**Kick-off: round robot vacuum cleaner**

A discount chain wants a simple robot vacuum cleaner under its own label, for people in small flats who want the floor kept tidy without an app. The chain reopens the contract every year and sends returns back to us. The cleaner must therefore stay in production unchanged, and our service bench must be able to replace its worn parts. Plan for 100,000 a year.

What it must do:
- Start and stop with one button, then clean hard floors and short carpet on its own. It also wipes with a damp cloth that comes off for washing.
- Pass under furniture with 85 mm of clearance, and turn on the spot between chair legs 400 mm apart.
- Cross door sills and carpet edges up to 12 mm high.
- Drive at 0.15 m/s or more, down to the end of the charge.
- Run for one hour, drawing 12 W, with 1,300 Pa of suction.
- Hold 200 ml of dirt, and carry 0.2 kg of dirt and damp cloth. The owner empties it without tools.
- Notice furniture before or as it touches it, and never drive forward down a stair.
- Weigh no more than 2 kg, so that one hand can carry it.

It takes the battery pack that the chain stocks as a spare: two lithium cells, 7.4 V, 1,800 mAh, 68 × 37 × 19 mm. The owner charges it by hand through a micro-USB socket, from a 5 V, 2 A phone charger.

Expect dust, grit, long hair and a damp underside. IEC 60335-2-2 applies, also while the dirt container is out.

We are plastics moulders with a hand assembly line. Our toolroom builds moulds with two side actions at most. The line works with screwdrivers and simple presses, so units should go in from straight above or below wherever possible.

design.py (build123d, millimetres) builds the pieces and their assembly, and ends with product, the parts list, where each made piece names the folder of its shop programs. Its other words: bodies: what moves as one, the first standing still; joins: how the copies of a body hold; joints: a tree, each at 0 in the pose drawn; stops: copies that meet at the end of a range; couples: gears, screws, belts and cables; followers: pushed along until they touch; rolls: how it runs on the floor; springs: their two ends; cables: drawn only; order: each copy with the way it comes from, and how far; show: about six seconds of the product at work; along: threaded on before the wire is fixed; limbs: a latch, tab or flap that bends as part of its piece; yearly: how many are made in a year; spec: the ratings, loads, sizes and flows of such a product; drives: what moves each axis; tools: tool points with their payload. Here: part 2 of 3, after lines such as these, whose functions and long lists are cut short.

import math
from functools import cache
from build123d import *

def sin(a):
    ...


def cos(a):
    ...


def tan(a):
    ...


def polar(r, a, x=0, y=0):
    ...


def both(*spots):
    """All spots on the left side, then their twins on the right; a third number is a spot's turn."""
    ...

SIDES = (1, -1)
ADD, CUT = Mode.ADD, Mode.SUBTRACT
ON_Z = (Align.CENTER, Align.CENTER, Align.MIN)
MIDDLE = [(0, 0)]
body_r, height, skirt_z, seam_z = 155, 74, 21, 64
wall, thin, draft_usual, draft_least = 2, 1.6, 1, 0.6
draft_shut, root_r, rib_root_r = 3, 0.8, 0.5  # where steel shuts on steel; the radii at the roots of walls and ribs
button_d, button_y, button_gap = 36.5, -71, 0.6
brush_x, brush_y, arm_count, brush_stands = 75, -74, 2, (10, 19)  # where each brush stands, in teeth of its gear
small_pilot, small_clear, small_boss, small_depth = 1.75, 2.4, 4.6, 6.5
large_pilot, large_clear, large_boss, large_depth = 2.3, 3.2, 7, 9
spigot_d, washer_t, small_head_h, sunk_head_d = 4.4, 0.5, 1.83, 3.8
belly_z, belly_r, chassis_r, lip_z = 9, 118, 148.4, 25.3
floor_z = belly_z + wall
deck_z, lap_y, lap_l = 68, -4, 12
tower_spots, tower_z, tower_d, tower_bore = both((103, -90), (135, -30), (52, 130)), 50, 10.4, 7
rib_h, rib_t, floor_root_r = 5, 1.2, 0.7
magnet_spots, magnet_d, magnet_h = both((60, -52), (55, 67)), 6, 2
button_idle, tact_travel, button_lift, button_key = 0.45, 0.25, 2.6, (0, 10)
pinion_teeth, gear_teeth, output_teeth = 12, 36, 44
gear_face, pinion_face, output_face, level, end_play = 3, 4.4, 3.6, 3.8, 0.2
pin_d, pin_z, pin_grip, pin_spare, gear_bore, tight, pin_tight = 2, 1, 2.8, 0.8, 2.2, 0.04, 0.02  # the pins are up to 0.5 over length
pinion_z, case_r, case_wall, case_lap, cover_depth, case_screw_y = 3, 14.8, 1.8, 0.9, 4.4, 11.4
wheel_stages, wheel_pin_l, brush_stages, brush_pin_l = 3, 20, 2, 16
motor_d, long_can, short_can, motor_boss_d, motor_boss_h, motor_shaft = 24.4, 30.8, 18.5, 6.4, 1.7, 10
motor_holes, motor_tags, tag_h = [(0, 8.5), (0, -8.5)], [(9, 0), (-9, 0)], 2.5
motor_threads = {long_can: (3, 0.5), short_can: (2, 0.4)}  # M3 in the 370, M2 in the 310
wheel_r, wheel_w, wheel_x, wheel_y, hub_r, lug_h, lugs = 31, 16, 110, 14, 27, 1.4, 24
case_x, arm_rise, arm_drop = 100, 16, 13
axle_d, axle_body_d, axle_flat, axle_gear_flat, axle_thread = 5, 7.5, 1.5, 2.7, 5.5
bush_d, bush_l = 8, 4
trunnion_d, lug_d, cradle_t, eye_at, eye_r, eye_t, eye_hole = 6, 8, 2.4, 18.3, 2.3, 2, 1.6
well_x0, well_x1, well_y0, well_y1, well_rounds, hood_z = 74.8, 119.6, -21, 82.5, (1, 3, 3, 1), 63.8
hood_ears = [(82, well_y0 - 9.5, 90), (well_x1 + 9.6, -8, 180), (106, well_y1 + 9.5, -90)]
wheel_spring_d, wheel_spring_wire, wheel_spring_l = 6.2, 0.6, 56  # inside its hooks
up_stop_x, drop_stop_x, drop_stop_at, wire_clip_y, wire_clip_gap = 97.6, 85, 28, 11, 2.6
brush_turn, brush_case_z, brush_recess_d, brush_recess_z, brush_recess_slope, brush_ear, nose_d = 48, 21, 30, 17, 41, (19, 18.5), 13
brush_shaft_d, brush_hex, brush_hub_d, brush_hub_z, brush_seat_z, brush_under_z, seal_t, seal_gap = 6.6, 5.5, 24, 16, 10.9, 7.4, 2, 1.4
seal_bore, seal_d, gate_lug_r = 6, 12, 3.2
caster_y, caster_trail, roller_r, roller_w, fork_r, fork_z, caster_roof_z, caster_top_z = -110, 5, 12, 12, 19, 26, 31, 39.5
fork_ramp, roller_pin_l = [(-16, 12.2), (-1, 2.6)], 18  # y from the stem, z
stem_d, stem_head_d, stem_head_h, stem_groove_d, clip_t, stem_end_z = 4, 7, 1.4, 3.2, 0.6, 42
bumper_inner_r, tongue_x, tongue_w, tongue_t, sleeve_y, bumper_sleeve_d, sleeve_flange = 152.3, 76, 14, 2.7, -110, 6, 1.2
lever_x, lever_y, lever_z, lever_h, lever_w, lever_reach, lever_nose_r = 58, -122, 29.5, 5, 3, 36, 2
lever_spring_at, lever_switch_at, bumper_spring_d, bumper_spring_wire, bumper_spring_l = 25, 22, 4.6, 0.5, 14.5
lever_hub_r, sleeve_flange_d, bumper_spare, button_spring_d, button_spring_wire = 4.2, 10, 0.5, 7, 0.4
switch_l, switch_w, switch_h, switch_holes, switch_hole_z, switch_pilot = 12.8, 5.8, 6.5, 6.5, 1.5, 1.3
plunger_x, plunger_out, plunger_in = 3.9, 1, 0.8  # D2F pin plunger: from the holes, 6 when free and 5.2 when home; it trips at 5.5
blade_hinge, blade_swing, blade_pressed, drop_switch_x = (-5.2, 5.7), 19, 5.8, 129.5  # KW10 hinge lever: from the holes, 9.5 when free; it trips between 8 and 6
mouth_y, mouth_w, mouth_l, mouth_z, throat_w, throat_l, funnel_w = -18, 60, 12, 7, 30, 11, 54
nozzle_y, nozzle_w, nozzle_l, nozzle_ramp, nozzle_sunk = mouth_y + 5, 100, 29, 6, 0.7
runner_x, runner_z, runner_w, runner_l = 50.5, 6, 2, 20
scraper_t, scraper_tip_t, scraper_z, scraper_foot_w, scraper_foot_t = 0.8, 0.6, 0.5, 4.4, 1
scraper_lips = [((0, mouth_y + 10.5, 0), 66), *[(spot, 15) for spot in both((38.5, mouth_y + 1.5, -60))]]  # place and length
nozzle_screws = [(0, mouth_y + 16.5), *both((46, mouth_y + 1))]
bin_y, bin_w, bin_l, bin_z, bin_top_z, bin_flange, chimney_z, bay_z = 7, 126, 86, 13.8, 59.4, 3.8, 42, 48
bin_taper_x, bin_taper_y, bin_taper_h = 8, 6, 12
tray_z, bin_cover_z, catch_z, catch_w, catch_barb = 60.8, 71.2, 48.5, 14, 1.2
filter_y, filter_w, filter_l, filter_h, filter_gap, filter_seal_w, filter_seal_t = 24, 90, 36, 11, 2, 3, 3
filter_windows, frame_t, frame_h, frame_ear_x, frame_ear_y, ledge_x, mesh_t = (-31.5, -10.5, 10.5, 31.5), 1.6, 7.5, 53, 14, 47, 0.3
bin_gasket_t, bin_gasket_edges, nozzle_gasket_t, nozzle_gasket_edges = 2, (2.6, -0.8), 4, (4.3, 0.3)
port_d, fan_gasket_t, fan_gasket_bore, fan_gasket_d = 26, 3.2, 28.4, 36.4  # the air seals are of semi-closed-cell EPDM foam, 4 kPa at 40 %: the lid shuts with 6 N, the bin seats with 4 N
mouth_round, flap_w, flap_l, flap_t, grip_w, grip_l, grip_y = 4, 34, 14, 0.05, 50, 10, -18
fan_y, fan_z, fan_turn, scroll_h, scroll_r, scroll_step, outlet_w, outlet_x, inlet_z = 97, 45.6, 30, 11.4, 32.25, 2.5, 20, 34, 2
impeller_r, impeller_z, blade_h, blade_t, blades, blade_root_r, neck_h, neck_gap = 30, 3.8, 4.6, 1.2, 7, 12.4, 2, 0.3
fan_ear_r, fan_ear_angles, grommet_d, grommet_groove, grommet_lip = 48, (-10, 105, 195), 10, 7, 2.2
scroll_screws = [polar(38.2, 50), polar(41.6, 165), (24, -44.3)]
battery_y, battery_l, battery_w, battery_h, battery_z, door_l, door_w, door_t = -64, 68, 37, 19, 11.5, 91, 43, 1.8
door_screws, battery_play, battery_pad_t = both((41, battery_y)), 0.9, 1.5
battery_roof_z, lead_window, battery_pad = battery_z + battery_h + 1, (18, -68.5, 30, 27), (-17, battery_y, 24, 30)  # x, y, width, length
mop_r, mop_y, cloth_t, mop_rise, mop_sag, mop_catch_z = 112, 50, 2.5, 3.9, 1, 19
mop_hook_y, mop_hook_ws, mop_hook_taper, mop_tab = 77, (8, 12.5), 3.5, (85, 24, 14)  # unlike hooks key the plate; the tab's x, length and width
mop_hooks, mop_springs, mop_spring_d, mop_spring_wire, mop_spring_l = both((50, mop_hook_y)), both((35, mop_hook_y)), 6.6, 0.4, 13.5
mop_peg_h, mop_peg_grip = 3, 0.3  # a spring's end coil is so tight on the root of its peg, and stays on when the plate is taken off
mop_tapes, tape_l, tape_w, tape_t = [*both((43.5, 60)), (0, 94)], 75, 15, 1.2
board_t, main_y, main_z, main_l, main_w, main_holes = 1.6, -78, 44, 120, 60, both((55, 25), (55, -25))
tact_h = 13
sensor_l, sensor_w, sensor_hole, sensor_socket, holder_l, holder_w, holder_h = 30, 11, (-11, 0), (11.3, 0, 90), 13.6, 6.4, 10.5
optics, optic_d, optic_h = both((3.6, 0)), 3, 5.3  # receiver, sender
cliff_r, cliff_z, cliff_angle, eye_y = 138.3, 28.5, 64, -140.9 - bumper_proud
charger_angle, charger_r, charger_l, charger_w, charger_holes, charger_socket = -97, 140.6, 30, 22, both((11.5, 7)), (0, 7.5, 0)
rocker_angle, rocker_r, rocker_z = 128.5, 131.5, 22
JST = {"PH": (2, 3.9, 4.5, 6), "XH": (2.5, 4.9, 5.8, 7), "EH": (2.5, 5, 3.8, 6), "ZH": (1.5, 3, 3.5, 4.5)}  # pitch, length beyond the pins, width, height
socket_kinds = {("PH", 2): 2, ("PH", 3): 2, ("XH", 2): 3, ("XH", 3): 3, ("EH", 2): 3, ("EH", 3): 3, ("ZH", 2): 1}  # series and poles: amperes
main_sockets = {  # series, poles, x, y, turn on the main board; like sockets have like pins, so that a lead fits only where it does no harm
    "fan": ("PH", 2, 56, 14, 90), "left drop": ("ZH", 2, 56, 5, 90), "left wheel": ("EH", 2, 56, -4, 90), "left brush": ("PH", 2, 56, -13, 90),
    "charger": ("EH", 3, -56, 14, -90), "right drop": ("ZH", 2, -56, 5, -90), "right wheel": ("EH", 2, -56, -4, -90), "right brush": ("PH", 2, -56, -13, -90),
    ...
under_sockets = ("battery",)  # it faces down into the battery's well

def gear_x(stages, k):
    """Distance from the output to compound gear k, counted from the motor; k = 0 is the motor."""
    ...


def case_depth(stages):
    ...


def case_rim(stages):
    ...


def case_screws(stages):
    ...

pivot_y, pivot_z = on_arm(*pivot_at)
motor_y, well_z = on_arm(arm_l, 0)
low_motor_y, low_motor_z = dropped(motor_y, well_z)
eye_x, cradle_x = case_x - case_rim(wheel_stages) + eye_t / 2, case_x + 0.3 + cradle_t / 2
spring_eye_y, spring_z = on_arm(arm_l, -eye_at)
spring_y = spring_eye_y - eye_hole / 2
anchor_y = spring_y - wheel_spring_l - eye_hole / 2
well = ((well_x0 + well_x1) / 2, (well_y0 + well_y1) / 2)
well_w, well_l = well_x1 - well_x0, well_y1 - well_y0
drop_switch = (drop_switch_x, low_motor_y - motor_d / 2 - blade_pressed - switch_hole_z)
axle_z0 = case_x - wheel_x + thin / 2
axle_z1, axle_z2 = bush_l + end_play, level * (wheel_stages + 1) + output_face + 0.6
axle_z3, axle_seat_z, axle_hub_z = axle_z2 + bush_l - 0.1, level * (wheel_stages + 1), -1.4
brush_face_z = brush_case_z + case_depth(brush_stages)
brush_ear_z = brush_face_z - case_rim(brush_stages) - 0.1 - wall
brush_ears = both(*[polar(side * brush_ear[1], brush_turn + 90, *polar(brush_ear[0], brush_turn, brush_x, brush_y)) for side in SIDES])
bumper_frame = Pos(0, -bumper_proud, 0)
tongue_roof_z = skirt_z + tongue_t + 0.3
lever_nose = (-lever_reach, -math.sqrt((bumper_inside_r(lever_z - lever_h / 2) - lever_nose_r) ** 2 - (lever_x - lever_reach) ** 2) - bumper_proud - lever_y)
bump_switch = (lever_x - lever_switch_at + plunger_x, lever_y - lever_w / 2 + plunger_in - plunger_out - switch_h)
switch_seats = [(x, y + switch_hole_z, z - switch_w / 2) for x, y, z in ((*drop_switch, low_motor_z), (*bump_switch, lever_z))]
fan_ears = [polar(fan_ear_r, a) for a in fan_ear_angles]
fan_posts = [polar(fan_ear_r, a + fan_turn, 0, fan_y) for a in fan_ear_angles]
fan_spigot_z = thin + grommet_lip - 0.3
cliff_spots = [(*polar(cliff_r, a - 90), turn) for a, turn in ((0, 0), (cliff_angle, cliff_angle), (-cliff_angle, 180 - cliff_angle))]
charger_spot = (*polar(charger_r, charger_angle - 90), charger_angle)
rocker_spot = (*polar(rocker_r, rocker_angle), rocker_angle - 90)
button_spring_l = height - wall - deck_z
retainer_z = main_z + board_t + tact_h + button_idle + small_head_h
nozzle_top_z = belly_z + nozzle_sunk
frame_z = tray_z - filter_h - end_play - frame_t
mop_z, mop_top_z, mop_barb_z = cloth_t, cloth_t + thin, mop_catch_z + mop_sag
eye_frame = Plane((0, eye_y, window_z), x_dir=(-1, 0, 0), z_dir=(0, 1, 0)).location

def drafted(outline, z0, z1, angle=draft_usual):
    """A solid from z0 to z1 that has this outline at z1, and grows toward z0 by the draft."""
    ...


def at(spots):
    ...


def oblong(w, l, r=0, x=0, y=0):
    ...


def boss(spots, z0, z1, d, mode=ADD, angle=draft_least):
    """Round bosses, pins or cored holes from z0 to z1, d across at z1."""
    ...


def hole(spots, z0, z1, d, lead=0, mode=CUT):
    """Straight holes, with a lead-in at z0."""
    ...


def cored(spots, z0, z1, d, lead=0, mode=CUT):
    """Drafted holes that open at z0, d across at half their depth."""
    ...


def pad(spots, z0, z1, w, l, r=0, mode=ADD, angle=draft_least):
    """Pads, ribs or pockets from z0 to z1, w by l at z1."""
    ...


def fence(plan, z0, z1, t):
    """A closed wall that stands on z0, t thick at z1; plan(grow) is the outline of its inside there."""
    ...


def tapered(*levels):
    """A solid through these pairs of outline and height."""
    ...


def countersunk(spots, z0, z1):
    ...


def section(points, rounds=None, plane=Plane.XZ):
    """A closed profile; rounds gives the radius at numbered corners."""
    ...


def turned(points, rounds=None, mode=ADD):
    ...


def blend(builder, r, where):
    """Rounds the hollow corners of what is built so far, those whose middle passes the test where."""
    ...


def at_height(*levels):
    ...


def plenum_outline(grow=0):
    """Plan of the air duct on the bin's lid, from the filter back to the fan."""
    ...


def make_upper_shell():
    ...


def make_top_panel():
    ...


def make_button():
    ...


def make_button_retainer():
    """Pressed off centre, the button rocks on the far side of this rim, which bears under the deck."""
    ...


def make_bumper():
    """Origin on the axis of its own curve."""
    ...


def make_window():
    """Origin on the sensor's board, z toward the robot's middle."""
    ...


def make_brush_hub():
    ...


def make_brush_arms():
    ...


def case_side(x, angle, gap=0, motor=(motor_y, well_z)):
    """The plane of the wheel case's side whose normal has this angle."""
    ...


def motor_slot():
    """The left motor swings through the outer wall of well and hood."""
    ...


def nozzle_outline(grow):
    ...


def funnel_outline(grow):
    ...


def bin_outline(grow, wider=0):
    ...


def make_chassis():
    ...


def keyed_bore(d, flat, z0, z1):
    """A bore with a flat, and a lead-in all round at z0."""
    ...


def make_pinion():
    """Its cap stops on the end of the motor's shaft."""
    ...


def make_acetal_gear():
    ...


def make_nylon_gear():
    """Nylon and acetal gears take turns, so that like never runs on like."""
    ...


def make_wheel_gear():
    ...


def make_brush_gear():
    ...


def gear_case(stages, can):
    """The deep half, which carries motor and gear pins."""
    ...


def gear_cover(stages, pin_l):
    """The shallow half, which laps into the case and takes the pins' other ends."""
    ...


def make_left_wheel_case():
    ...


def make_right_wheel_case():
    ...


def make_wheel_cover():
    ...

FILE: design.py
def make_axle():
    with BuildPart() as axle:
        turned([(0, axle_z0), (axle_d / 2 - 0.3, axle_z0), (axle_d / 2, axle_z0 + 0.3), (axle_d / 2, axle_z1), (axle_body_d / 2 - 0.3, axle_z1), (axle_body_d / 2, axle_z1 + 0.3),
                (axle_body_d / 2, axle_z2 - 0.3), (axle_body_d / 2 - 0.3, axle_z2), (axle_d / 2, axle_z2), (axle_d / 2, axle_z3 - 0.3), (axle_d / 2 - 0.3, axle_z3), (0, axle_z3)])
        pad([(axle_flat + 2, 0)], axle_z0, axle_hub_z + 0.4, 4, 8, 0, CUT, 0)
        pad([(axle_gear_flat + 2, 0)], axle_seat_z, axle_z2, 4, 8, 0, CUT, 0)
        hole(MIDDLE, axle_z0, axle_z0 + axle_thread, 2)  # M2
        turned([(0, axle_z0), (0.8, axle_z0), (0.8, axle_z0 + axle_thread + 1.5), (0, axle_z0 + axle_thread + 1.5 + 0.8 / tan(59))], mode=CUT)
    return axle.part


@cache
def make_wheel_hub():
    half, web, nave = wheel_w / 2, thin / 2, axle_hub_z + wheel_x - case_x
    with BuildPart() as hub:
        turned([(0, -web), (hub_r - 2, -web), (hub_r - 1.85, -half), (hub_r - 0.1, -half), (hub_r, 0), (hub_r - 0.1, half), (hub_r - 1.85, half), (hub_r - 2, web), (0, web)])
        boss(MIDDLE, web, nave, axle_d + 4.4)
        turned([(6.1, web), (7.5, web), (7.35, nave + 0.9), (6.25, nave + 0.9)])  # skirt against hair
        pad([(*polar(16.2, a), a) for a in range(0, 360, 60)], web, half - 2, 18.6, rib_t)
        pad([(*polar(15.2, a), a) for a in range(0, 360, 60)], -web, -half + 3, 20.4, rib_t)
        boss(MIDDLE, -web, -half + 3, 11.4)
        blend(hub, root_r, lambda p: 7 < math.hypot(p.X, p.Y) or p.Z < 0)
        blend(hub, rib_root_r, at_height(web))
        boss(MIDDLE, -half + 3, -web, 8.4, CUT)
        pad([(*polar(hub_r, a), a) for a in range(30, 360, 60)], -1, 1, 1.8, 8, angle=0)  # keys for the tyre
        keyed_bore(axle_d - tight, axle_flat, nave, web)
        hole(MIDDLE, -web, web, 2.2)
    return hub.part


def make_tyre():
    half, base = wheel_w / 2, wheel_r - lug_h
    with BuildPart() as tyre:
        turned([(hub_r - 1, -half), (base - 0.15, -half), (base, 0), (base - 0.15, half), (hub_r - 1, half)])
        for side in SIDES:
            pad([(*polar(wheel_r - 1.1, a), a) for a in [(k + (side < 0) / 2) * 360 / lugs - 90 - arm_rise for k in range(lugs)]], 0, side * (half - 0.3), 2.02, 4.2, angle=draft_least)
        turned([(wheel_r, -half), (wheel_r + 2, -half), (wheel_r + 2, half), (wheel_r, half), (wheel_r - 0.2, half - 0.2), (wheel_r, 0), (wheel_r - 0.2, 0.2 - half)], mode=CUT)
        add(make_wheel_hub(), mode=CUT)
    return tyre.part


def hood_body(grow, z0):
    """The hood's inside, grown by so much."""
    lean = (hood_z + grow - well_z) * tan(draft_usual)
    body = drafted(oblong(well_w + 2 * (grow - lean), well_l + 2 * (grow - lean), 0, *well), z0, hood_z + grow)
    front, back = body.edges().group_by(Axis.Z)[-1].sort_by(Axis.Y)[::3]
    body = body.fillet(16 + grow, [front])
    body = body.fillet(11 + grow, [body.edges().sort_by_distance(back.center())[0]])
    sides = [f.edges() for f in body.faces().sort_by(Axis.X)[:: len(body.faces()) - 1]]
    return body.fillet(1.2 + grow, [e for side in sides for e in side if e.center().Z > z0 + 0.1])


def spring_slot(floor):
    """The opening through which the spring is hooked on from above."""
    y0, y1 = anchor_y - 3, spring_y + 7
    return drafted(oblong(wheel_spring_d + 1.2, y1 - y0, 1, eye_x, (y0 + y1) / 2), hood_z + thin + 1, floor, 0)


@cache
def make_left_hood():
    over_trunnion = pivot_z + trunnion_d / 2 + 0.1
    with BuildPart() as hood:
        add(hood_body(thin, well_z))
        pad([(*polar(3.2, turn, x, y), turn) for x, y, turn in hood_ears], well_z, well_z + wall, 14, 7.6, 3.5)
        add([hood_body(0, well_z - 1), motor_slot()], mode=CUT)
        hole(hood_ears, well_z, well_z + wall, large_clear)
        # A tongue and a leg keep the trunnions in their cradles
        pad([(well_x0 - thin / 2, pivot_y)], well_z, over_trunnion, thin - 0.25, trunnion_d - 0.3)
        pad([(cradle_x + 0.1, pivot_y + 1.2)], well_z, over_trunnion, thin, trunnion_d)
        add(drafted(oblong(thin + 0.5, 10, 0, cradle_x + 0.1, pivot_y + 2.9), hood_z + 0.5, well_z, draft_least) & hood_body(0.5, well_z))
        # Upper stop, which carries the robot's weight, on a rib from wall to wall
        stop = drafted(oblong(1.3, 9, 0, up_stop_x, wheel_y + 1), hood_z + 0.5, well_z - 1, draft_least)
        add(stop.split(case_side(up_stop_x, 90 + arm_rise)))
        rib = drafted(oblong(1.3, well_l + 2, 0, up_stop_x, well[1]), hood_z + 0.5, well_z - 1, draft_least) & hood_body(0.5, well_z + 3)
        add(rib.split(case_side(up_stop_x, 90 + arm_rise, 1.8)))
        blend(hood, rib_root_r, lambda p: abs(p.X - up_stop_x) < rib_t and p.Z > hood_z - 6 and p.Y < motor_y)
        # Clip that takes the pull off the motor's lead, and the eye that the spring hooks in
        pad([(well_x1 + 3.1, wire_clip_y)], well_z, well_z + wall, 5.4, 6)
        pad([(well_x1 + thin + wire_clip_gap + 0.7, wire_clip_y)], well_z + wall, well_z + 7, rib_t, 5.6)
        pad([(eye_x, anchor_y - 4)], hood_z + 0.5, spring_z - eye_t / 2, wheel_spring_d + 4, 3)
        add(spring_slot(spring_z - eye_t), mode=CUT)
        pad([(eye_x, anchor_y - 1.5)], spring_z - eye_t / 2, spring_z + eye_t / 2, 2 * eye_r, 2 * eye_r + 3, eye_r, angle=0)
        hole([(eye_x, anchor_y)], spring_z - eye_t / 2, spring_z + eye_t / 2, eye_hole)
    return hood.part


def make_right_hood():
    with BuildPart() as hood:
        add(mirror(make_left_hood(), Plane.YZ, mode=Mode.PRIVATE))
    return hood.part


def make_brush_case():
    with BuildPart() as case:
        gear_case(brush_stages, short_can)
        boss(MIDDLE, thin, level * brush_stages - end_play, 4.2)
        blend(case, root_r, at_height(thin))
        hole(MIDDLE, level * brush_stages - end_play, pin_z, pin_d + 0.05, 0.3)
    return case.part


def make_brush_cover():
    top, rim = case_depth(brush_stages), case_rim(brush_stages) + 0.1
    end = brush_face_z - brush_hub_z - seal_gap
    with BuildPart() as cover:
        gear_cover(brush_stages, brush_pin_l)
        boss(MIDDLE, top, end, nose_d)
        hole(MIDDLE, top - thin, end, brush_shaft_d + 0.2, 0.3)
        boss(MIDDLE, top - thin, end - pin_grip, brush_shaft_d + 0.3, CUT, draft_usual)
        pad([(brush_ear[0], side * (brush_ear[1] - 0.8)) for side in SIDES], rim, rim + wall, 7, 8, 2.5)
        hole([(brush_ear[0], side * brush_ear[1]) for side in SIDES], rim, rim + wall, small_clear)
    return cover.part


def ring(inner_d, outer_d, t):
    with BuildPart() as piece:
        with BuildSketch():
            Circle(outer_d / 2)
            Circle(inner_d / 2, mode=CUT)
        extrude(amount=t)
    return piece.part


def make_brush_seal():
    return ring(seal_bore, seal_d, seal_t)


# Caster


def make_caster_fork():
    """The cheeks run forward as ramps, which lead a sill from the belly's bevel onto the roller."""
    top, cheek = fork_z + thin, roller_w / 2 + 0.8
    (nose_y, nose_z), (foot_y, foot_z) = fork_ramp
    outline = section([(nose_y - 0.3, fork_z + 0.5), (nose_y, nose_z), (foot_y, foot_z), (caster_trail - 1, foot_z), (caster_trail + 4.5, roller_r - 2), (caster_trail + 8, fork_z + 0.5)],
                      {1: 1.5, 2: 4, 3: 3, 4: 8}, Plane.YZ)
    with BuildPart() as fork:
        boss(MIDDLE, fork_z, top, 2 * fork_r)
        boss(MIDDLE, top, caster_roof_z, 8)
        pad([(0, nose_y + 1.5)], fork_z + 0.5, nose_z + 1, 2 * cheek + 2, 1.4)
        for side in SIDES:
            with BuildPart(mode=Mode.PRIVATE) as leg:
                add(drafted(oblong(2, 2 * fork_r, 0, side * (cheek + 1.15)), fork_z + 0.5, foot_z - 1, draft_least))
                extrude(outline, fork_r, both=True, mode=Mode.INTERSECT)
            add(leg.part)
            with Locations(Location((side * (roller_pin_l / 2 + 0.15), caster_trail, roller_r), (0, -90 * side, 0))):
                Cylinder((pin_d - tight) / 2, roller_pin_l / 2, align=ON_Z, mode=CUT)
                Cone(pin_d / 2 + 0.4, pin_d / 2 - 0.1, 0.5, align=ON_Z, mode=CUT)
        blend(fork, root_r, lambda p: at_height(fork_z)(p) and abs(p.X) < cheek + 1)
        hole(MIDDLE, fork_z, caster_roof_z, stem_d - tight, 0.3)
    return fork.part


def make_caster_roller():
    half, web = roller_w / 2, 0.9
    with BuildPart() as roller:
        with BuildSketch(Plane.XZ):
            with BuildLine():
                inside = [(roller_r - 1.2, half), (roller_r - 2.8, half), (roller_r - 2.9, web), (2.7, web), (2.6, half + 0.5), (gear_bore / 2, half + 0.5)]
                Polyline(*inside, *[(r, -z) for r, z in inside[::-1]])
                ThreePointArc((roller_r - 1.2, -half), (roller_r, 0), inside[0])
            make_face()
        revolve(axis=Axis.Z)
    return roller.part


stem_groove_z = caster_top_z + end_play - fork_z


def make_caster_stem():
    r, end, groove = stem_d / 2, stem_end_z - fork_z, stem_groove_z
    with BuildPart() as stem:
        turned([(0, -stem_head_h), (stem_head_d / 2, -stem_head_h), (stem_head_d / 2, 0), (r, 0), (r, groove), (stem_groove_d / 2, groove),
                (stem_groove_d / 2, groove + clip_t + 0.05), (r, groove + clip_t + 0.05), (r, end - 0.4), (r - 0.4, end), (0, end)], {1: 0.4, 3: 0.2})
    return stem.part


# Bumper mechanism


def make_bumper_lever():
    knee, half = (-lever_spring_at - 4, 0), lever_h / 2
    with BuildPart() as lever:
        with BuildSketch():
            Circle(lever_hub_r)
            with Locations((knee[0] / 2, 0)):
                SlotCenterToCenter(-knee[0], lever_w)
            SlotCenterPoint(((knee[0] + lever_nose[0]) / 2, lever_nose[1] / 2), knee, lever_w - 0.2)
            with Locations(lever_nose):
                Circle(lever_nose_r)
            Circle(spigot_d / 2 + 0.15, mode=CUT)
        extrude(amount=half, both=True)
        with Locations(Location((-lever_spring_at, lever_w / 2, 0), (-90, 0, 0))):
            Cone(1.7, 1.3, 3, align=ON_Z)
    return lever.part


def make_bumper_sleeve():
    top = sleeve_flange + end_play + tongue_roof_z - skirt_z
    with BuildPart() as sleeve:
        boss(MIDDLE, 0, sleeve_flange, sleeve_flange_d, angle=0)
        boss(MIDDLE, 0, top, bumper_sleeve_d - 0.05)
        cored(MIDDLE, top, 0, large_clear, 0.3)
    return sleeve.part


def make_wheel_spring():
    return ring(wheel_spring_d - 2 * wheel_spring_wire, wheel_spring_d, wheel_spring_l)


def make_bumper_spring():
    return ring(bumper_spring_d - 2 * bumper_spring_wire, bumper_spring_d, bumper_spring_l)


def make_mop_spring():
    return ring(mop_spring_d - 2 * mop_spring_wire, mop_spring_d, mop_spring_l)


def make_button_spring():
    return ring(button_spring_d - 2 * button_spring_wire, button_spring_d, button_spring_l)


# Fan


def volute(grow=0, longer=0):
    """Plan of the scroll's inside: a short arc from the tongue and three quarter arcs, which widen toward the outlet."""
    s, r = scroll_step / 2, scroll_r + grow
    outer = -s - r - 3 * scroll_step
    inner = outer + outlet_w + 2 * grow
    tongue = math.degrees(math.asin((inner - s) / r))
    with BuildSketch(mode=Mode.PRIVATE) as plan:
        with BuildLine():
            CenterArc((s, s), r, tongue, -tongue)
            for k, centre in enumerate([(-s, s), (-s, -s), (s, -s)]):
                CenterArc(centre, r + (k + 1) * scroll_step, 90 * k, 90)
            Polyline((s, outer), (outlet_x + longer, outer), (outlet_x + longer, inner), polar(r, tongue, s, s))
        make_face()
    return plan.sketch


def make_scroll():
    with BuildPart() as scroll:
        add(drafted(volute(thin), 0, scroll_h, draft_least))
        boss(scroll_screws, 0, scroll_h, small_boss)
        pad([(*polar(fan_ear_r - 5, a), a) for a in fan_ear_angles], 0, thin, 22, 12, 5, angle=0)
        add(drafted(volute(0, 2), scroll_h, thin, draft_least), mode=CUT)
        blend(scroll, root_r, at_height(thin))
        cored(scroll_screws, scroll_h, thin, small_pilot, 0.3)
        hole(fan_ears, 0, thin, grommet_groove)
        pad([(*polar(fan_ear_r + 5, a), a) for a in fan_ear_angles], 0, thin, 8, grommet_groove - 1, 0, CUT, 0)
        hole(MIDDLE, 0, thin, motor_boss_d + 0.1)
        hole(motor_holes, 0, thin, motor_threads[long_can][0] + 0.2)
    return scroll.part


def make_scroll_cover():
    with BuildPart() as cover:
        add(drafted(volute(-0.1), -1, 0, 0) - drafted(volute(-1.2, 2), -1, 0, 0))
        add(drafted(volute(thin), 0, thin, 0))
        boss(scroll_screws, 0, thin, small_boss + 0.6, angle=0)
        boss(MIDDLE, thin, inlet_z + rib_t, fan_gasket_bore - 0.3, angle=0)
        hole(MIDDLE, 0, inlet_z, 2 * (blade_root_r + neck_gap), 0.3)  # the shroud's neck runs in this, so that little air slips back
        hole(MIDDLE, inlet_z, inlet_z + rib_t, 2 * (blade_root_r - 1))
        pad([(0, 0, 0), (0, 0, 90)], inlet_z, inlet_z + rib_t, 2 * blade_root_r, rib_t, angle=0)  # keeps fingers off the impeller while the bin is out
        hole(scroll_screws, 0, thin, small_clear)
    return cover.part


def make_impeller():
    """Its nose stops on the end of the motor's shaft."""
    floor = motor_shaft - impeller_z
    with BuildPart() as impeller:
        boss(MIDDLE, 0, blade_t, 2 * impeller_r, angle=0)
        with BuildSketch(mode=Mode.PRIVATE) as blade:
            SlotArc(Edge.make_three_point_arc(polar(blade_root_r + blade_t / 2, 0), polar(21, -36), polar(impeller_r - 1, -62)), blade_t)
        vane = drafted(blade.sketch, blade_t, blade_t + blade_h)
        with PolarLocations(0, blades):
            add(vane)
        boss(MIDDLE, 0, -thin, 5)
        boss(MIDDLE, blade_t, floor + rib_t, 4, angle=12)
        blend(impeller, rib_root_r, at_height(blade_t))
        hole(MIDDLE, -thin, floor, pin_d - pin_tight, 0.3)
    return impeller.part


def make_impeller_shroud():
    eye, lip, top = blade_root_r - 1.3, blade_root_r - 0.15, blade_t + neck_h
    with BuildPart() as shroud:
        turned([(eye, -0.8), (lip, -0.8), (lip, 0), (impeller_r, 0), (impeller_r, blade_t), (blade_root_r, blade_t), (blade_root_r, top), (eye + 0.2, top), (eye, 0)])
    return shroud.part


def make_fan_gasket():
    return ring(fan_gasket_bore, fan_gasket_d, fan_gasket_t)


# Bin and nozzle


def throat_outline(grow):
    return oblong(throat_w + 2 * grow, throat_l + 2 * grow, mouth_round + grow, 0, mouth_y)


def filter_outline(grow):
    return oblong(filter_w + 2 * grow, filter_l + 2 * grow, 2 + grow, 0, filter_y)


def bin_body(inset, top):
    """The tub's outside, less inset. Its tapered foot finds the bay from anywhere in the hatch."""
    side = lambda z: (bin_outline((z - bin_top_z) * tan(draft_usual) - inset), z)
    return tapered((bin_outline(-bin_taper_y - 0.6 * inset, bin_taper_y - bin_taper_x), bin_z + inset), side(bin_z + bin_taper_h + 0.3 * inset), side(top))


def make_bin():
    under = bin_top_z - 1.8
    with BuildPart() as tub:
        add(bin_body(0, bin_top_z))
        add(drafted(bin_outline(bin_flange), under, bin_top_z, 0))
        blend(tub, root_r, at_height(under))
        pad(both((bin_w / 2 + bin_flange - 0.8, bin_y)), under + 0.5, catch_z, 1.3, catch_w + 6)
        with BuildPart(mode=CUT) as room:  # The hollow, less three ledges for the filter's frame
            add(bin_body(thin, bin_top_z))
            fillet(room.edges().group_by(Axis.Z)[0], 2 * root_r)
            pad(both((ledge_x + 10, frame_ear_y)), bin_z, frame_z, 20, rib_t, mode=CUT)
            pad(both((frame_ear_x + 10, frame_ear_y)), frame_z, frame_z + 4, 20, rib_t - 0.1, mode=CUT)
            pad([(0, filter_y + filter_l / 2 + 7)], bin_z, frame_z, rib_t, 11, mode=CUT)
        # The chimney is as narrow as the throat, so that the air lifts grit over what lies in the bin; the flap closes it when the fan stops
        add(drafted(throat_outline(thin - 0.4), bin_z + 1, chimney_z))
        blend(tub, root_r, lambda p: abs(p.X) < throat_w and p.Y < 0 and p.Z < chimney_z)
        add(drafted(throat_outline(-0.4), bin_z, chimney_z - thin), mode=CUT)
        pad([(0, mouth_y - 0.9)], chimney_z - thin, chimney_z, throat_w - 1.2, throat_l - 3, mouth_round - 0.5, CUT, 0)
    return tub.part


flap_hinge_y = mouth_y + 3.6  # at the back, so that the jet turns away from the filter


def make_flap():
    with BuildPart() as flap:
        extrude(oblong(flap_w, flap_l, mouth_round), flap_t)
    return flap.part

def make_bin_gasket():
    with BuildPart() as gasket:
        extrude(bin_outline(bin_gasket_edges[0]), bin_gasket_t)
        extrude(bin_outline(bin_gasket_edges[1]), bin_gasket_t, mode=CUT)
    return gasket.part


def make_nozzle_gasket():
    with BuildPart() as gasket:
        extrude(funnel_outline(nozzle_gasket_edges[0]), nozzle_gasket_t)
        extrude(funnel_outline(nozzle_gasket_edges[1]), nozzle_gasket_t, mode=CUT)
    return gasket.part


def make_filter_seal():
    """It fills the gap round the filter."""
    with BuildPart() as seal:
        extrude(oblong(filter_w + 2 * filter_seal_w, filter_l + 2 * filter_seal_w, 2 + filter_seal_w), filter_seal_t)
        extrude(oblong(filter_w, filter_l, 2), filter_seal_t, mode=CUT)
    return seal.part


def make_filter_frame():
    """It lies on the tub's ledges, carries the mesh that keeps hair off the filter, and holds the filter up in the lid."""
    top, room = frame_z + frame_t, filter_gap + 1.7
    with BuildPart() as frame:
        add(drafted(filter_outline(room + rib_t), frame_z, frame_z + frame_h, draft_least))
        pad(both((frame_ear_x, frame_ear_y)), frame_z, top, 9, 9, 2, angle=0)
        add(drafted(filter_outline(room), frame_z + frame_h, top, draft_least), mode=CUT)
        blend(frame, rib_root_r, lambda p: at_height(top)(p) and abs(p.X) < filter_w / 2 + room + rib_t / 2)
        pad([(x, filter_y) for x in filter_windows], frame_z, top, 19, filter_l - 7, 2, CUT, 0)
        pad(both((frame_ear_x + 2.7, frame_ear_y)), frame_z, top, 6, rib_t + 0.6, 0, CUT, 0)
    return frame.part


catch_x = bin_w / 2 + bin_flange + 0.3


def catch_windows(z):
    """They lean like the catches' sides, and end in their faces."""
    return [drafted(oblong(catch_barb + 0.4, catch_w + 2 * (z - catch_z) * tan(draft_shut), 0, x, y), tray_z + thin + 1, z, draft_shut)
            & drafted(oblong(2 * catch_x + 0.4, 2 * catch_w, 0, 0, y), tray_z + thin + 1, z, 0) for x, y in both((catch_x - catch_barb / 2, bin_y))]


def make_filter_tray():
    top = tray_z + thin
    with BuildPart() as tray:
        with BuildSketch(Plane.XY.offset(tray_z)):
            add(bin_outline(bin_flange))
            add(plenum_outline(2))
            add(oblong(2 * catch_x + 3.2, catch_w + 6, 2, 0, bin_y))
        extrude(amount=thin)
        add(drafted(plenum_outline(-thin - 0.1), top, top + 1, 0) - drafted(plenum_outline(-thin - 1.2), top, top + 1, 0))
        add(fence(lambda grow: bin_outline(grow - 3.15), tray_z, bin_top_z - 2, rib_t))
        add(fence(lambda grow: filter_outline(filter_gap + 0.05 + grow), tray_z, tray_z - filter_h + 2, 1.3))
        blend(tray, rib_root_r, at_height(tray_z))
        pad([(x, filter_y) for x in filter_windows], tray_z, top, 19, filter_l - 7, 2, CUT, 0)
        hole([(0, fan_y)], tray_z, top, port_d)
        # Grip
        pad([(0, grip_y)], top, bin_cover_z - 0.5, grip_w, grip_l, 4, angle=draft_usual)
        pad([(0, grip_y)], tray_z, bin_cover_z - 0.5 - thin, grip_w - 2 * thin, grip_l - 2 * thin, 4 - thin, CUT, draft_usual)
        # Two square catches, each under a window; a finger pulls them open
        add(catch_windows(catch_z - 0.35), mode=CUT)
        for side in SIDES:
            hook = [(0.15, tray_z + 0.5), (0, catch_z), (-catch_barb, catch_z), (-catch_barb, catch_z - 0.7), (0.2, catch_z - 3.2), (1.2, catch_z - 3.2), (1.45, tray_z + 0.5)]
            arm = extrude(section([(side * (catch_x + x), z) for x, z in hook], plane=Plane.XZ.offset(-bin_y)), catch_w, both=True, mode=Mode.PRIVATE)
            add(arm & drafted(oblong(2 * body_r, catch_w - 8 * tan(draft_shut), 0, 0, bin_y), top, catch_z - 4, draft_shut))
    return tray.part


def make_bin_cover():
    z0 = tray_z + thin
    with BuildPart() as cover:
        add(drafted(plenum_outline(-0.15), z0, bin_cover_z))
        fillet(cover.edges().group_by(Axis.Z)[-1], 2.4)
        room = drafted(plenum_outline(-thin - 0.12), z0, bin_cover_z - thin)
        add(room.fillet(0.8, room.edges().group_by(Axis.Z)[-1]), mode=CUT)
        pad(both((10, 58)), bin_cover_z - 1, z0, 1.1, 30)
    return cover.part


def scraper_foot(grow=0):
    with BuildSketch(mode=Mode.PRIVATE) as foot:
        for spot, length in scraper_lips:
            with at([spot]):
                SlotOverall(length + scraper_foot_w + 2 * grow, scraper_foot_w + 2 * grow)
    return foot.sketch


def funnel_room(grow=0):
    """From the mouth to the throat."""
    mouth = oblong(mouth_w + 2 * grow, mouth_l + 2 * grow, mouth_round + grow, 0, mouth_y)
    return tapered((mouth, mouth_z), (throat_outline(grow), bin_z - 1.8 + grow), (throat_outline(grow - 0.05), bin_z - 0.3))


def make_nozzle():
    """A skid, ramped all round. Its two runners ride over a sill, and leave the folded scraper room between them."""
    edge_z = belly_z - 0.25
    with BuildPart() as nozzle:
        add(tapered((nozzle_outline(0), mouth_z), (nozzle_outline(nozzle_ramp), edge_z)))
        add(drafted(nozzle_outline(nozzle_ramp), edge_z, nozzle_top_z, 0))
        with at(both((runner_x, nozzle_y))):
            add(tapered((oblong(runner_w, runner_l, 0.8), runner_z), (oblong(runner_w + 6, runner_l + 16, 3.8), belly_z)))
        add(tapered((funnel_outline(0), nozzle_top_z), (throat_outline(thin - 0.1), bin_z - 0.3)))
        add(funnel_room(), mode=CUT)
        hole(nozzle_screws, nozzle_top_z, belly_z, small_boss + 0.3)
        countersunk(nozzle_screws, mouth_z, belly_z)
        add(drafted(scraper_foot(0.2), nozzle_top_z, nozzle_top_z - scraper_foot_t, 0), mode=CUT)
        for spot, length in scraper_lips:
            pad([spot], mouth_z, nozzle_top_z, length + 0.5, scraper_t + 0.2, 0, CUT, 0)
    return nozzle.part


def make_scraper():
    """Three lips, each free to fold, close the mouth behind and gather dirt and air into it; the nozzle squeezes their foot against the belly."""
    under = nozzle_top_z - scraper_foot_t
    with BuildPart() as scraper:
        add(drafted(scraper_foot(), under, nozzle_top_z + 0.1, 0))
        for spot, length in scraper_lips:
            pad([spot], under, scraper_z, length - 0.2, scraper_tip_t, angle=0.7)
    return scraper.part


# Underside


def make_battery_door():
    with BuildPart() as door:
        pad(MIDDLE, 0, door_t, door_l, door_w, 3.8, angle=0)
        pad([(x, 0) for x in (-22, 0, 22)], door_t, battery_z - belly_z, rib_t, battery_w - 4)
        countersunk([(x, 0) for x, y in door_screws], 0, door_t)
    return door.part


def make_battery_pad():
    with BuildPart() as cushion:
        extrude(oblong(*battery_pad[2:], 2), battery_pad_t)
    return cushion.part


def mop_outline(grow=0):
    with BuildSketch(mode=Mode.PRIVATE) as outline:
        Circle(mop_r + grow)
        split(bisect_by=Plane.XZ.offset(grow - mop_y), keep=Keep.BOTTOM)
        fillet(outline.vertices().sort_by(Axis.Y)[:2], 8 + grow)
    return outline.sketch


def mop_hook_w(w, z):
    return w - 2 * (z - mop_z) * tan(mop_hook_taper)


def mop_windows(z):
    """They lean like the hooks' sides, and end in their faces."""
    return [drafted(oblong(1.6, mop_hook_w(w, z), 0, x + side * 2.3, y), mop_z - 1, z, mop_hook_taper) & drafted(oblong(4, 2 * w, 0, x + side * 3.5, y), mop_z - 1, z, 0)
            for side, (x, y), w in zip(SIDES, mop_hooks, mop_hook_ws)]


def make_mop_plate():
    """It floats on its two hooks, and two springs press it on the floor."""
    rim, z, (tab_x, *tab), bore = belly_z - mop_rise, mop_barb_z, mop_tab, mop_spring_d - 2 * mop_spring_wire
    with BuildPart() as plate:
        add(drafted(mop_outline(), mop_z, rim, 0))
        pad(both((tab_x, mop_hook_y)), mop_z, rim, *tab, 5, angle=0)  # finger tabs, in line with the hooks
        add(drafted(mop_outline(-1.5), rim, mop_top_z, 0), mode=CUT)
        pad(mop_tapes, mop_top_z, rim, tape_l + 2 * thin, tape_w + 2 * thin, 1, angle=0)
        pad(mop_tapes, mop_z, mop_z + tape_t, tape_l + 0.4, tape_w + 0.4, 0, CUT, 0)
        with Locations(*[(*spot, mop_top_z) for spot in mop_springs]):
            Cone((bore + mop_peg_grip) / 2, (bore - mop_peg_grip) / 2, mop_peg_h, align=ON_Z)
        hole(mop_springs, mop_top_z + mop_peg_h, mop_top_z, 3)
        add(mop_windows(z + 0.8), mode=CUT)
        for side, (x, y), w in zip(SIDES, mop_hooks, mop_hook_ws):
            hook = [(0.15, mop_z + 1), (1.5, mop_z + 1), (1.7, z - 0.24), (2.7, z + 0.56), (2.7, z + 1), (1.5, z + 3.8), (0.55, z + 3.8)]  # ramped both ways: a hand pulls the plate off
            arm = extrude(section([(x + side * u, z) for u, z in hook], plane=Plane.XZ.offset(-y)), w, both=True, mode=Mode.PRIVATE)
            add(arm & drafted(oblong(20, mop_hook_w(w, z + 4), 0, x, y), mop_z, z + 4, mop_hook_taper))
    return plate.part


def make_mop_cloth():
    with BuildPart() as cloth:
        extrude(mop_outline(2), cloth_t)
    return cloth.part


# Boards


def bare_board(w, l, holes, d):
    with BuildPart() as board:
        extrude(oblong(w, l, 2), board_t)
        hole(holes, 0, board_t, d)
    return board.part


def make_main_board():
    return bare_board(main_l, main_w, main_holes, 3.2)


def make_sensor_board():
    return bare_board(sensor_l, sensor_w, [sensor_hole], 2.7)


def make_charging_board():
    return bare_board(charger_l, charger_w, charger_holes, 2.7)


def make_sensor_holder():
    """Sender and receiver each look down a dark tube; the wall between them is wider than the window's reflection strays."""
    with BuildPart() as holder:
        pad([(-3.8, 0)], 0, -wall, sensor_l - 7.6, sensor_w, 2, angle=0)
        pad(MIDDLE, -wall, -holder_h, holder_l, holder_w, holder_w)
        boss(optics, 0, -holder_h, optic_d + 0.2, CUT)
        hole(optics, 0, -1.4, optic_d + 1.2, 0.3)
        hole([sensor_hole], 0, -wall, small_clear)
    return holder.part


# Bought parts


def screw(d, length, head_d, head_h, point):
    """Pan head with a cross recess."""
    with BuildPart() as piece:
        turned([(0, -length), (d / 2 - point * d / 2, -length), (d / 2, -length + point * d), (d / 2, 0), (head_d / 2, 0), (head_d / 2, 0.55 * head_h), (0.33 * head_d, head_h), (0, head_h)])
        pad([(0, 0, 0), (0, 0, 90)], head_h, 0.35 * head_h, 0.5 * head_d, 0.12 * head_d, 0, CUT, 0)
    return piece.part


def make_small_screw(length=6.5):
    return screw(2.2, length, 4.2, small_head_h, 0.8)


def make_large_screw(length=9.5):
    return screw(2.9, length, 5.5, 2.41, 0.8)


def make_switch_screw():
    return screw(1.7, 10, 3.2, 1.41, 0.8)


def make_metric_screw(length):
    return screw(2, length, 4, 1.6, 0.15)


def make_motor_screw():
    """ISO 7380 M3x4."""
    with BuildPart() as piece:
        turned([(0, -4), (1.15, -4), (1.5, -3.65), (1.5, 0), (2.85, 0), (2.85, 0.25), (2.6, 0.65), (1.15, 1.65), (0, 1.65)])
        with BuildSketch(Plane.XY.offset(1.65)):
            RegularPolygon(1, 6, major_radius=False)
        extrude(amount=-1.1, mode=CUT)
    return piece.part


def make_sunk_screw():
    """ISO 7050 ST2.2x6.5 F; origin on the head's top."""
    r = sunk_head_d / 2
    with BuildPart() as piece:
        turned([(0, -6.5), (0.8, -6.5), (1.1, -5.9), (1.1, 0.95 - r), (r, -0.15), (r, 0), (0, 0)])
        pad([(0, 0, 0), (0, 0, 90)], 0, -0.8, 1.9, 0.45, 0, CUT, 0)
    return piece.part


def make_roller_pin():
    with BuildPart() as pin:
        add(make_pin(roller_pin_l))
        boss(MIDDLE, roller_pin_l - 0.3, roller_pin_l, pin_d, angle=0)
        boss(MIDDLE, roller_pin_l, roller_pin_l + 0.6, 3.6, angle=0)
    return pin.part


def make_pin(length):
    with BuildPart() as pin:
        Cylinder(pin_d / 2, length, align=ON_Z)
        chamfer(pin.edges().filter_by(GeomType.CIRCLE), 0.2)
    return pin.part


def make_magnet():
    with BuildPart() as magnet:
        Cylinder(magnet_d / 2, magnet_h, align=ON_Z)
        chamfer(magnet.edges().filter_by(GeomType.CIRCLE), 0.15)
    return magnet.part


def make_clip():
    with BuildPart() as clip:
        add(ring(stem_groove_d, 7, clip_t))
        pad([(3, 0)], 0, clip_t, 6, 2.7, 0, CUT, 0)
    return clip.part


def make_motor(can):
    """The face lies on z = 0, and the shaft points to +z."""
    with BuildPart() as motor:
        turned([(0, motor_boss_h), (motor_boss_d / 2, motor_boss_h), (motor_boss_d / 2, 0), (motor_d / 2, 0), (motor_d / 2, -can),
                (motor_boss_d / 2, -can), (motor_boss_d / 2, -can - 1.5), (0, -can - 1.5)], {3: 1, 4: 0.5})
        pad(motor_tags, -can, -can - tag_h, 0.5, 2, angle=0)
        hole(MIDDLE, motor_boss_h, -can - 1.5, pin_d + 0.06)  # open behind, where a press backs the shaft up
        hole(MIDDLE, -3.8, 3.8 - can, 16.6)
        hole(motor_holes, 0, -3, motor_threads[can][0])
    return motor.part


def make_rotor(can):
    with BuildPart() as rotor:
        boss(MIDDLE, -1.3 - can, motor_shaft, pin_d, angle=0)
        boss(MIDDLE, 3.9 - can, -3.9, 16, angle=0)
    return rotor.part


def make_grommet():
    r, groove = grommet_d / 2, grommet_groove / 2
    with BuildPart() as grommet:
        turned([(spigot_d / 2, -grommet_lip), (r, -grommet_lip), (r, 0), (groove, 0), (groove, thin), (r, thin), (r, thin + grommet_lip), (spigot_d / 2, thin + grommet_lip)], {1: 1, 6: 1})
    return grommet.part


def make_battery():
    """Two 18650 cells side by side in a sleeve, with their protection board."""
    with BuildPart() as pack:
        with BuildSketch(Plane.YZ):
            with Locations((0, battery_h / 2)):
                SlotOverall(battery_w, battery_h)
        extrude(amount=battery_l / 2, both=True)
    return pack.part


def make_filter():
    with BuildPart() as cartridge:
        extrude(oblong(filter_w, filter_l, 2), filter_h)
        for z in (0, filter_h):
            pad([(x, 0) for x in range(-39, 40, 6)], z, 3 if z == 0 else filter_h - 3, 0.8, filter_l - 7, 0, CUT, 15)
    return cartridge.part


def make_tape():
    with BuildPart() as tape:
        extrude(oblong(tape_l, tape_w), tape_t)
    return tape.part


def make_mesh():
    with BuildPart() as mesh:
        extrude(oblong(filter_w, filter_l, 2), mesh_t)
    return mesh.part


def switch_body():
    extrude(oblong(switch_l, switch_w), switch_h)
    pad([(x, 0) for x in (-5.08, 0, 5.08)], 0, -3.5, 0.5, 1.8, angle=0)
    with Locations(*[(side * switch_holes / 2, 0, switch_hole_z) for side in SIDES]):
        Cylinder(pin_d / 2, switch_w, rotation=(90, 0, 0), mode=CUT)


def make_switch():
    with BuildPart() as switch:
        switch_body()
        pad([(plunger_x, 0)], switch_h, switch_h - 1.5, 1.3, 3, 0, CUT, 0)
        pad([(plunger_x, 0)], switch_h - 1.5, switch_h - 2 - plunger_in, 2.3, 4, 0, CUT, 0)
    return switch.part


def make_drop_switch():
    x, z = blade_hinge
    with BuildPart() as switch:
        switch_body()
        pad([(x - 0.5, 0)], switch_h, z - 0.7, 2.6, 3.8, 0, CUT, 0)
        with Locations((x, 0, z)):
            Cylinder(0.53, 5, rotation=(90, 0, 0), mode=CUT)
    return switch.part


def make_switch_blade():
    """Origin on its hinge, as it lies when pressed."""
    top, tip = switch_hole_z + blade_pressed - blade_hinge[1], switch_l / 2 - blade_hinge[0]
    with BuildPart() as blade:
        extrude(section([(-0.15, 0), (0.15, 0), (0.15, top - 0.3), (tip, top - 0.3), (tip, top), (-0.15, top)]), 1.8, both=True)
        Cylinder(0.5, 4.9, rotation=(90, 0, 0))
    return blade.part


def make_plunger():
    """As it stands when released."""
    with BuildPart() as plunger:
        pad([(plunger_x, 0)], switch_h - 1.5, switch_h + plunger_out, 1.2, 2.9, angle=0)
        pad([(plunger_x, 0)], switch_h - 1.5, switch_h - 2, 2.2, 3.9, angle=0)
    return plunger.part


def make_tact_switch():
    with BuildPart() as switch:
        extrude(oblong(6, 6), 3.6)
        hole(MIDDLE, 3.6, 2, 3.6)
        hole(MIDDLE, 2, 1.5 - tact_travel, 4.6)
    return switch.part


def make_tact_stem():
    with BuildPart() as stem:
        boss(MIDDLE, 2, tact_h, 3.5, angle=0)
        boss(MIDDLE, 1.5, 2, 4.5, angle=0)
    return stem.part


def make_rocker_switch():
    with BuildPart() as switch:
        extrude(oblong(21, 15, 1), 2)
        extrude(oblong(19, 12.7), -11)
        extrude(section([(-9.5, -1.85), (-10, -1.85), (-9.5, -7), (9.5, -7), (10, -1.85), (9.5, -1.85)]), 3, both=True)
        pad(both((3.5, 0)), -11, -17, 0.8, 4.8, angle=0)
        pad(MIDDLE, 2, -4.5, 17, 10.2, 0, CUT, 0)
        with Locations((0, 0, -1)):
            Cylinder(1.05, 11.8, rotation=(90, 0, 0), mode=CUT)
    return switch.part


def make_rocker():
    with BuildPart() as rocker:
        extrude(section([(-7.5, -1), (0, -3), (7.5, -2.5), (7.5, 2.2), (0, 2.6), (-7, 5)]), 5, both=True)
        with Locations((0, 0, -1)):
            Cylinder(1, 11.6, rotation=(90, 0, 0))
    return rocker.part


def make_optic():
    """A 3 mm leaded package, which looks toward -z."""
    r = optic_d / 2
    with BuildPart() as optic:
        turned([(0, 0), (r + 0.4, 0), (r + 0.4, -1), (r, -1), (r, -optic_h), (0, -optic_h)], {4: r - 0.1})
    return optic.part


def make_usb_socket():
    """Micro-USB B, mouth 6.9 x 1.85 toward -y."""
    with BuildPart() as socket:
        extrude(oblong(7.5, 5.6, 0, 0, 2.8), 2.6)
        extrude(section([(-3.45, 2.3), (-3.45, 1.2), (-2.7, 0.45), (2.7, 0.45), (3.45, 1.2), (3.45, 2.3)]), 3.6, dir=(0, 1, 0), mode=CUT)
        pad([(0, 2.2)], 1.4, 2, 5, 3, angle=0)
    return socket.part


def make_socket(series, poles):
    """JST top-entry header, with the slot that keys its plug."""
    pitch, more, w, h = JST[series]
    length = pitch * (poles - 1) + more
    with BuildPart() as socket:
        extrude(oblong(length, w), h)
        pad(MIDDLE, h, 1.8, length - 1, w - 1, 0, CUT, 0)
        pad([(0, -w / 2)], h, 1.8, pitch * (poles - 1), 2, 0, CUT, 0)
    return socket.part


def make_plug(series, poles):
    pitch, more, w, h = JST[series]
    length = pitch * (poles - 1) + more
    with BuildPart() as plug:
        pad(MIDDLE, 1.8, h + 0.2, length - 0.98, w - 0.98, angle=0)
        pad(MIDDLE, h + 0.2, h + 2, length, w, angle=0)
        pad([(0, 0.5 - w / 2)], 2, h + 0.2, pitch * (poles - 1) - 0.2, 1, angle=0)
    return plug.part


# Where the units stand

UP, DOWN, AHEAD, BACK, FLIP = (0, 0, 1), (0, 0, -1), (0, -1, 0), (0, 1, 0), Rot(180, 0, 0)
HANDS = ("left", "right")
wheel_frames = [Plane((s * case_x, wheel_y, wheel_r), x_dir=(0, cos(arm_rise), sin(arm_rise)), z_dir=(-s, 0, 0)).location for s in SIDES]
brush_frames = [Plane((s * brush_x, brush_y, brush_face_z), x_dir=(s * cos(brush_turn), sin(brush_turn), 0), z_dir=DOWN).location for s in SIDES]
gearboxes = [(f, wheel_stages) for f in wheel_frames] + [(f, brush_stages) for f in brush_frames]
brush_gears = [f * Pos(0, 0, level * (brush_stages + 1)) * Rot(0, 0, n * 360 / output_teeth) for f, n in zip(brush_frames, brush_stands)]
brushes = [g * Pos(0, 0, brush_face_z - level * (brush_stages + 1)) * FLIP for g in brush_gears]
fan_frame = Pos(0, fan_y, fan_z) * Rot(0, 0, fan_turn)
motors = [f * Pos(gear_x(n, 0), 0, 0) for f, n in gearboxes] + [fan_frame]
drop_frames = [Plane((s * drop_switch[0], drop_switch[1], low_motor_z), x_dir=(-s, 0, 0), z_dir=BACK).location for s in SIDES]
blade_frames = [f * Pos(blade_hinge[0], 0, blade_hinge[1]) * Rot(0, -blade_swing, 0) for f in drop_frames]
bump_frames = [Plane((s * bump_switch[0], bump_switch[1], lever_z), x_dir=(-s, 0, 0), z_dir=BACK).location for s in SIDES]
sensor_frames = [Location((x, y, cliff_z), turn) for x, y, turn in cliff_spots] + [eye_frame]
main_frame, tact_frame = Pos(0, main_y, main_z), Pos(0, button_y, main_z + board_t)
charger_frame = Location((*charger_spot[:2], lip_z), charger_spot[2])
rocker_frame = Location((*rocker_spot[:2], rocker_z), rocker_spot[2]) * FLIP
roller_frame = Pos(0, caster_y + caster_trail, roller_r) * Rot(0, 90, 0)
usb_y = -charger_w / 2 - 1
SENSORS = ("nose cliff", "left cliff", "right cliff", "eye")


def seat(frame, x, y, turn, under=False):
    return frame * Location((x, y, 0), turn) * (FLIP if under else Pos(0, 0, board_t))


connectors = {  # series, poles, place, board
    **{name: (series, poles, seat(main_frame, *spot, name in under_sockets), "Main board-1") for name, (series, poles, *spot) in main_sockets.items()},
    "charging board": ("PH", 3, seat(charger_frame, *charger_socket), "Charging board-1"),
    **{name + " board": ("PH", 3, seat(f, *sensor_socket), f"Sensor board-{k}") for k, (name, f) in enumerate(zip(SENSORS, sensor_frames), 1)},
}


def of_kind(series, poles):
    return [name for name, c in connectors.items() if c[:2] == (series, poles)]


def seats_of(series, poles):
    return [connectors[name][2] for name in of_kind(series, poles)]


def on(spots, z, frame=Location(), turn=Location()):
    return [frame * Pos(s[0], s[1], z) * turn for s in spots]


if __name__ == "__main__":
    small, long_small, large, sunk, washer = make_small_screw(), make_small_screw(9.5), make_large_screw(), make_sunk_screw(), ring(2.7, 6, washer_t)
    wheel_cover, wheel_gear, axle, hub, tyre = make_wheel_cover(), make_wheel_gear(), make_axle(), make_wheel_hub(), make_tyre()
    brush_case, brush_cover, brush_gear, brush_hub, brush_arms = make_brush_case(), make_brush_cover(), make_brush_gear(), make_brush_hub(), make_brush_arms()
    long_motor, long_rotor, short_motor, short_rotor = make_motor(long_can), make_rotor(long_can), make_motor(short_can), make_rotor(short_can)
    pinion, lever, sleeve, holder, switch, plunger = make_pinion(), make_bumper_lever(), make_bumper_sleeve(), make_sensor_holder(), make_switch(), make_plunger()
    bush, magnet, grommet, sensor_board, optic = ring(axle_d + 0.04, bush_d, bush_l), make_magnet(), make_grommet(), make_sensor_board(), make_optic()
    sockets = {kind: make_socket(*kind) for kind in socket_kinds}
    plugs = {kind: make_plug(*kind) for kind in sockets}
    assembly = Compound(children=[
        Location() * make_chassis(),  # Chassis-1
        Location() * make_upper_shell(),  # Upper shell-1
        *[p * large for p in on(tower_spots, tower_z - wall, turn=FLIP)],  # Shell screw
        Location() * make_top_panel(),  # Top panel-1
        *[p * magnet for z in (deck_z - magnet_h, deck_z + 0.3) for p in on(magnet_spots, z)],  # Magnet
        Pos(0, button_y, deck_z) * make_button(),  # Button-1
        Pos(0, button_y, deck_z) * make_button_spring(),  # Button spring-1
        Pos(0, button_y, retainer_z) * make_button_retainer(),  # Button retainer-1
        Pos(0, button_y, retainer_z) * FLIP * small,  # Button screw-1
        bumper_frame * make_bumper(),  # Bumper-1
        eye_frame * make_window(),  # Window-1
        *[p * sleeve for p in on(both((tongue_x, sleeve_y)), skirt_z - end_play - sleeve_flange)],  # Bumper sleeve
        *[p * make_large_screw(13) for p in on(both((tongue_x, sleeve_y)), skirt_z - end_play - sleeve_flange, turn=FLIP)],  # Sleeve screw
        *[Pos(s * lever_x, lever_y, lever_z) * Rot(0, 90 - 90 * s, 0) * lever for s in SIDES],  # Bumper lever
        *[p * washer for p in on(both((lever_x, lever_y)), lever_z + lever_h / 2 + end_play)],  # Lever washer
        *[p * small for p in on(both((lever_x, lever_y)), lever_z + lever_h / 2 + end_play + washer_t)],  # Lever screw
        *[p * make_bumper_spring() for p in on(both((lever_x - lever_spring_at, lever_y + lever_w / 2)), lever_z, turn=Rot(-90, 0, 0))],  # Bumper spring
        *[f * switch for f in bump_frames],  # Microswitch
        *[f * Pos(0, 0, -plunger_in) * plunger for f in bump_frames],  # Switch plunger
        *[f * make_drop_switch() for f in drop_frames],  # Drop switch
        *[f * make_switch_blade() for f in blade_frames],  # Switch blade
        *[p * make_switch_screw() for x, y, z in switch_seats for p in on(both((x + switch_holes / 2, y)), z + switch_w)],  # Switch screw
        wheel_frames[0] * make_left_wheel_case(),  # Left wheel case-1
        wheel_frames[1] * make_right_wheel_case(),  # Right wheel case-1
        *[f * wheel_cover for f in wheel_frames],  # Wheel cover
        *[f * long_motor for f in motors[:2]],  # Wheel motor
        *[f * long_rotor for f in motors[:2]],  # Wheel rotor
        *[f * short_motor for f in motors[2:4]],  # Brush motor
        *[f * short_rotor for f in motors[2:4]],  # Brush rotor
        *[p * make_motor_screw() for f in [*motors[:2], fan_frame] for p in on(motor_holes, thin, f)],  # Motor screw
        *[p * make_metric_screw(4) for f in motors[2:4] for p in on(motor_holes, thin, f)],  # Brush motor screw
        *[f * Pos(0, 0, pinion_z) * pinion for f in motors[:4]],  # Pinion
        *[f * Pos(gear_x(n, k), 0, level * k) * make_acetal_gear() for f, n in gearboxes for k in range(1, n + 1, 2)],  # Acetal gear
        *[f * Pos(gear_x(n, 2), 0, level * 2) * make_nylon_gear() for f, n in gearboxes],  # Nylon gear
        *[f * Pos(gear_x(wheel_stages, k), 0, pin_z) * make_pin(wheel_pin_l) for f in wheel_frames for k in (1, 2, 3)],  # Wheel gear pin
        *[f * Pos(x, 0, pin_z) * make_pin(brush_pin_l) for f in brush_frames for x in (gear_x(brush_stages, 1), gear_x(brush_stages, 2), 0)],  # Brush gear pin
        *[p * long_small for f, n in gearboxes for p in on(case_screws(n), case_depth(n), f)],  # Case screw
        *[f * Pos(0, 0, z) * bush for f in wheel_frames for z in (0, axle_z2 + end_play)],  # Bush
        *[f * axle for f in wheel_frames],  # Axle
        *[f * Pos(0, 0, axle_seat_z) * wheel_gear for f in wheel_frames],  # Wheel gear
        *[f * Pos(0, 0, case_x - wheel_x) * hub for f in wheel_frames],  # Wheel hub
        *[f * Pos(0, 0, case_x - wheel_x) * tyre for f in wheel_frames],  # Tyre
        *[f * Pos(0, 0, axle_z0 - thin) * FLIP * make_metric_screw(6) for f in wheel_frames],  # Wheel screw
        Location() * make_left_hood(),  # Left hood-1
        Location() * make_right_hood(),  # Right hood-1
        *[p * large for p in on(both(*hood_ears), well_z + wall)],  # Hood screw
        *[p * make_wheel_spring() for p in on(both((eye_x, spring_y)), spring_z, turn=Rot(90, 0, 0))],  # Wheel spring
        *[f * brush_case for f in brush_frames],  # Brush case
        *[f * brush_cover for f in brush_frames],  # Brush cover
        *[f * brush_gear for f in brush_gears],  # Brush gear
        *[p * make_brush_seal() for p in on(both((brush_x, brush_y)), brush_hub_z + seal_gap - seal_t)],  # Brush seal
        *[p * small for p in on(brush_ears, brush_ear_z + wall)],  # Brush drive screw
        *[f * brush_hub for f in brushes],  # Brush hub
        *[f * brush_arms for f in brushes],  # Brush arms
        *[p * small for p in on(both((brush_x, brush_y)), brush_seat_z - thin, turn=FLIP)],  # Brush screw
        Pos(0, caster_y, 0) * make_caster_fork(),  # Caster fork-1
        Pos(0, caster_y, fork_z) * make_caster_stem(),  # Caster stem-1
        Pos(0, caster_y, fork_z + stem_groove_z) * make_clip(),  # Caster clip-1
        roller_frame * make_caster_roller(),  # Caster roller-1
        roller_frame * Pos(0, 0, 0.08 - roller_pin_l / 2) * make_roller_pin(),  # Roller pin-1
        fan_frame * make_scroll(),  # Scroll-1
        fan_frame * Pos(0, 0, scroll_h) * make_scroll_cover(),  # Scroll cover-1
        *[p * small for p in on(scroll_screws, scroll_h + thin, fan_frame)],  # Scroll screw
        fan_frame * long_motor,  # Fan motor-1
        fan_frame * long_rotor,  # Fan rotor-1
        fan_frame * Pos(0, 0, impeller_z) * make_impeller(),  # Impeller-1
        fan_frame * Pos(0, 0, impeller_z + blade_t + blade_h) * make_impeller_shroud(),  # Impeller shroud-1
        fan_frame * Pos(0, 0, scroll_h + thin) * make_fan_gasket(),  # Fan gasket-1
        *[p * grommet for p in on(fan_posts, fan_z)],  # Grommet
        *[p * washer for p in on(fan_posts, fan_z + fan_spigot_z)],  # Fan washer
        *[p * small for p in on(fan_posts, fan_z + fan_spigot_z + washer_t)],  # Fan screw
        Location() * make_bin(),  # Bin-1
        Pos(0, mouth_y, chimney_z) * make_flap(),  # Flap-1
        Location() * make_filter_tray(),  # Filter tray-1
        Location() * make_bin_cover(),  # Bin cover-1
        Pos(0, 0, tray_z - bin_gasket_t) * make_bin_gasket(),  # Bin gasket-1
        Pos(0, filter_y, tray_z - filter_h) * make_filter(),  # Filter-1
        Pos(0, filter_y, tray_z - filter_seal_t - 2) * make_filter_seal(),  # Filter seal-1
        Location() * make_filter_frame(),  # Filter frame-1
        Pos(0, filter_y, frame_z - mesh_t) * make_mesh(),  # Filter mesh-1
        Location() * make_nozzle(),  # Nozzle-1
        Pos(0, 0, floor_z) * make_nozzle_gasket(),  # Nozzle gasket-1
        Location() * make_scraper(),  # Scraper-1
        *[p * sunk for p in on(nozzle_screws, mouth_z, turn=FLIP)],  # Nozzle screw
        Pos(0, battery_y, battery_z) * make_battery(),  # Battery-1
        Pos(*battery_pad[:2], battery_roof_z - battery_pad_t) * make_battery_pad(),  # Battery pad-1
        Pos(0, battery_y, belly_z) * make_battery_door(),  # Battery door-1
        *[p * sunk for p in on(door_screws, belly_z, turn=FLIP)],  # Door screw
        Location() * make_mop_plate(),  # Mop plate-1
        *[p * make_tape() for p in on(mop_tapes, mop_z)],  # Hook-and-loop tape
        Location() * make_mop_cloth(),  # Mop cloth-1
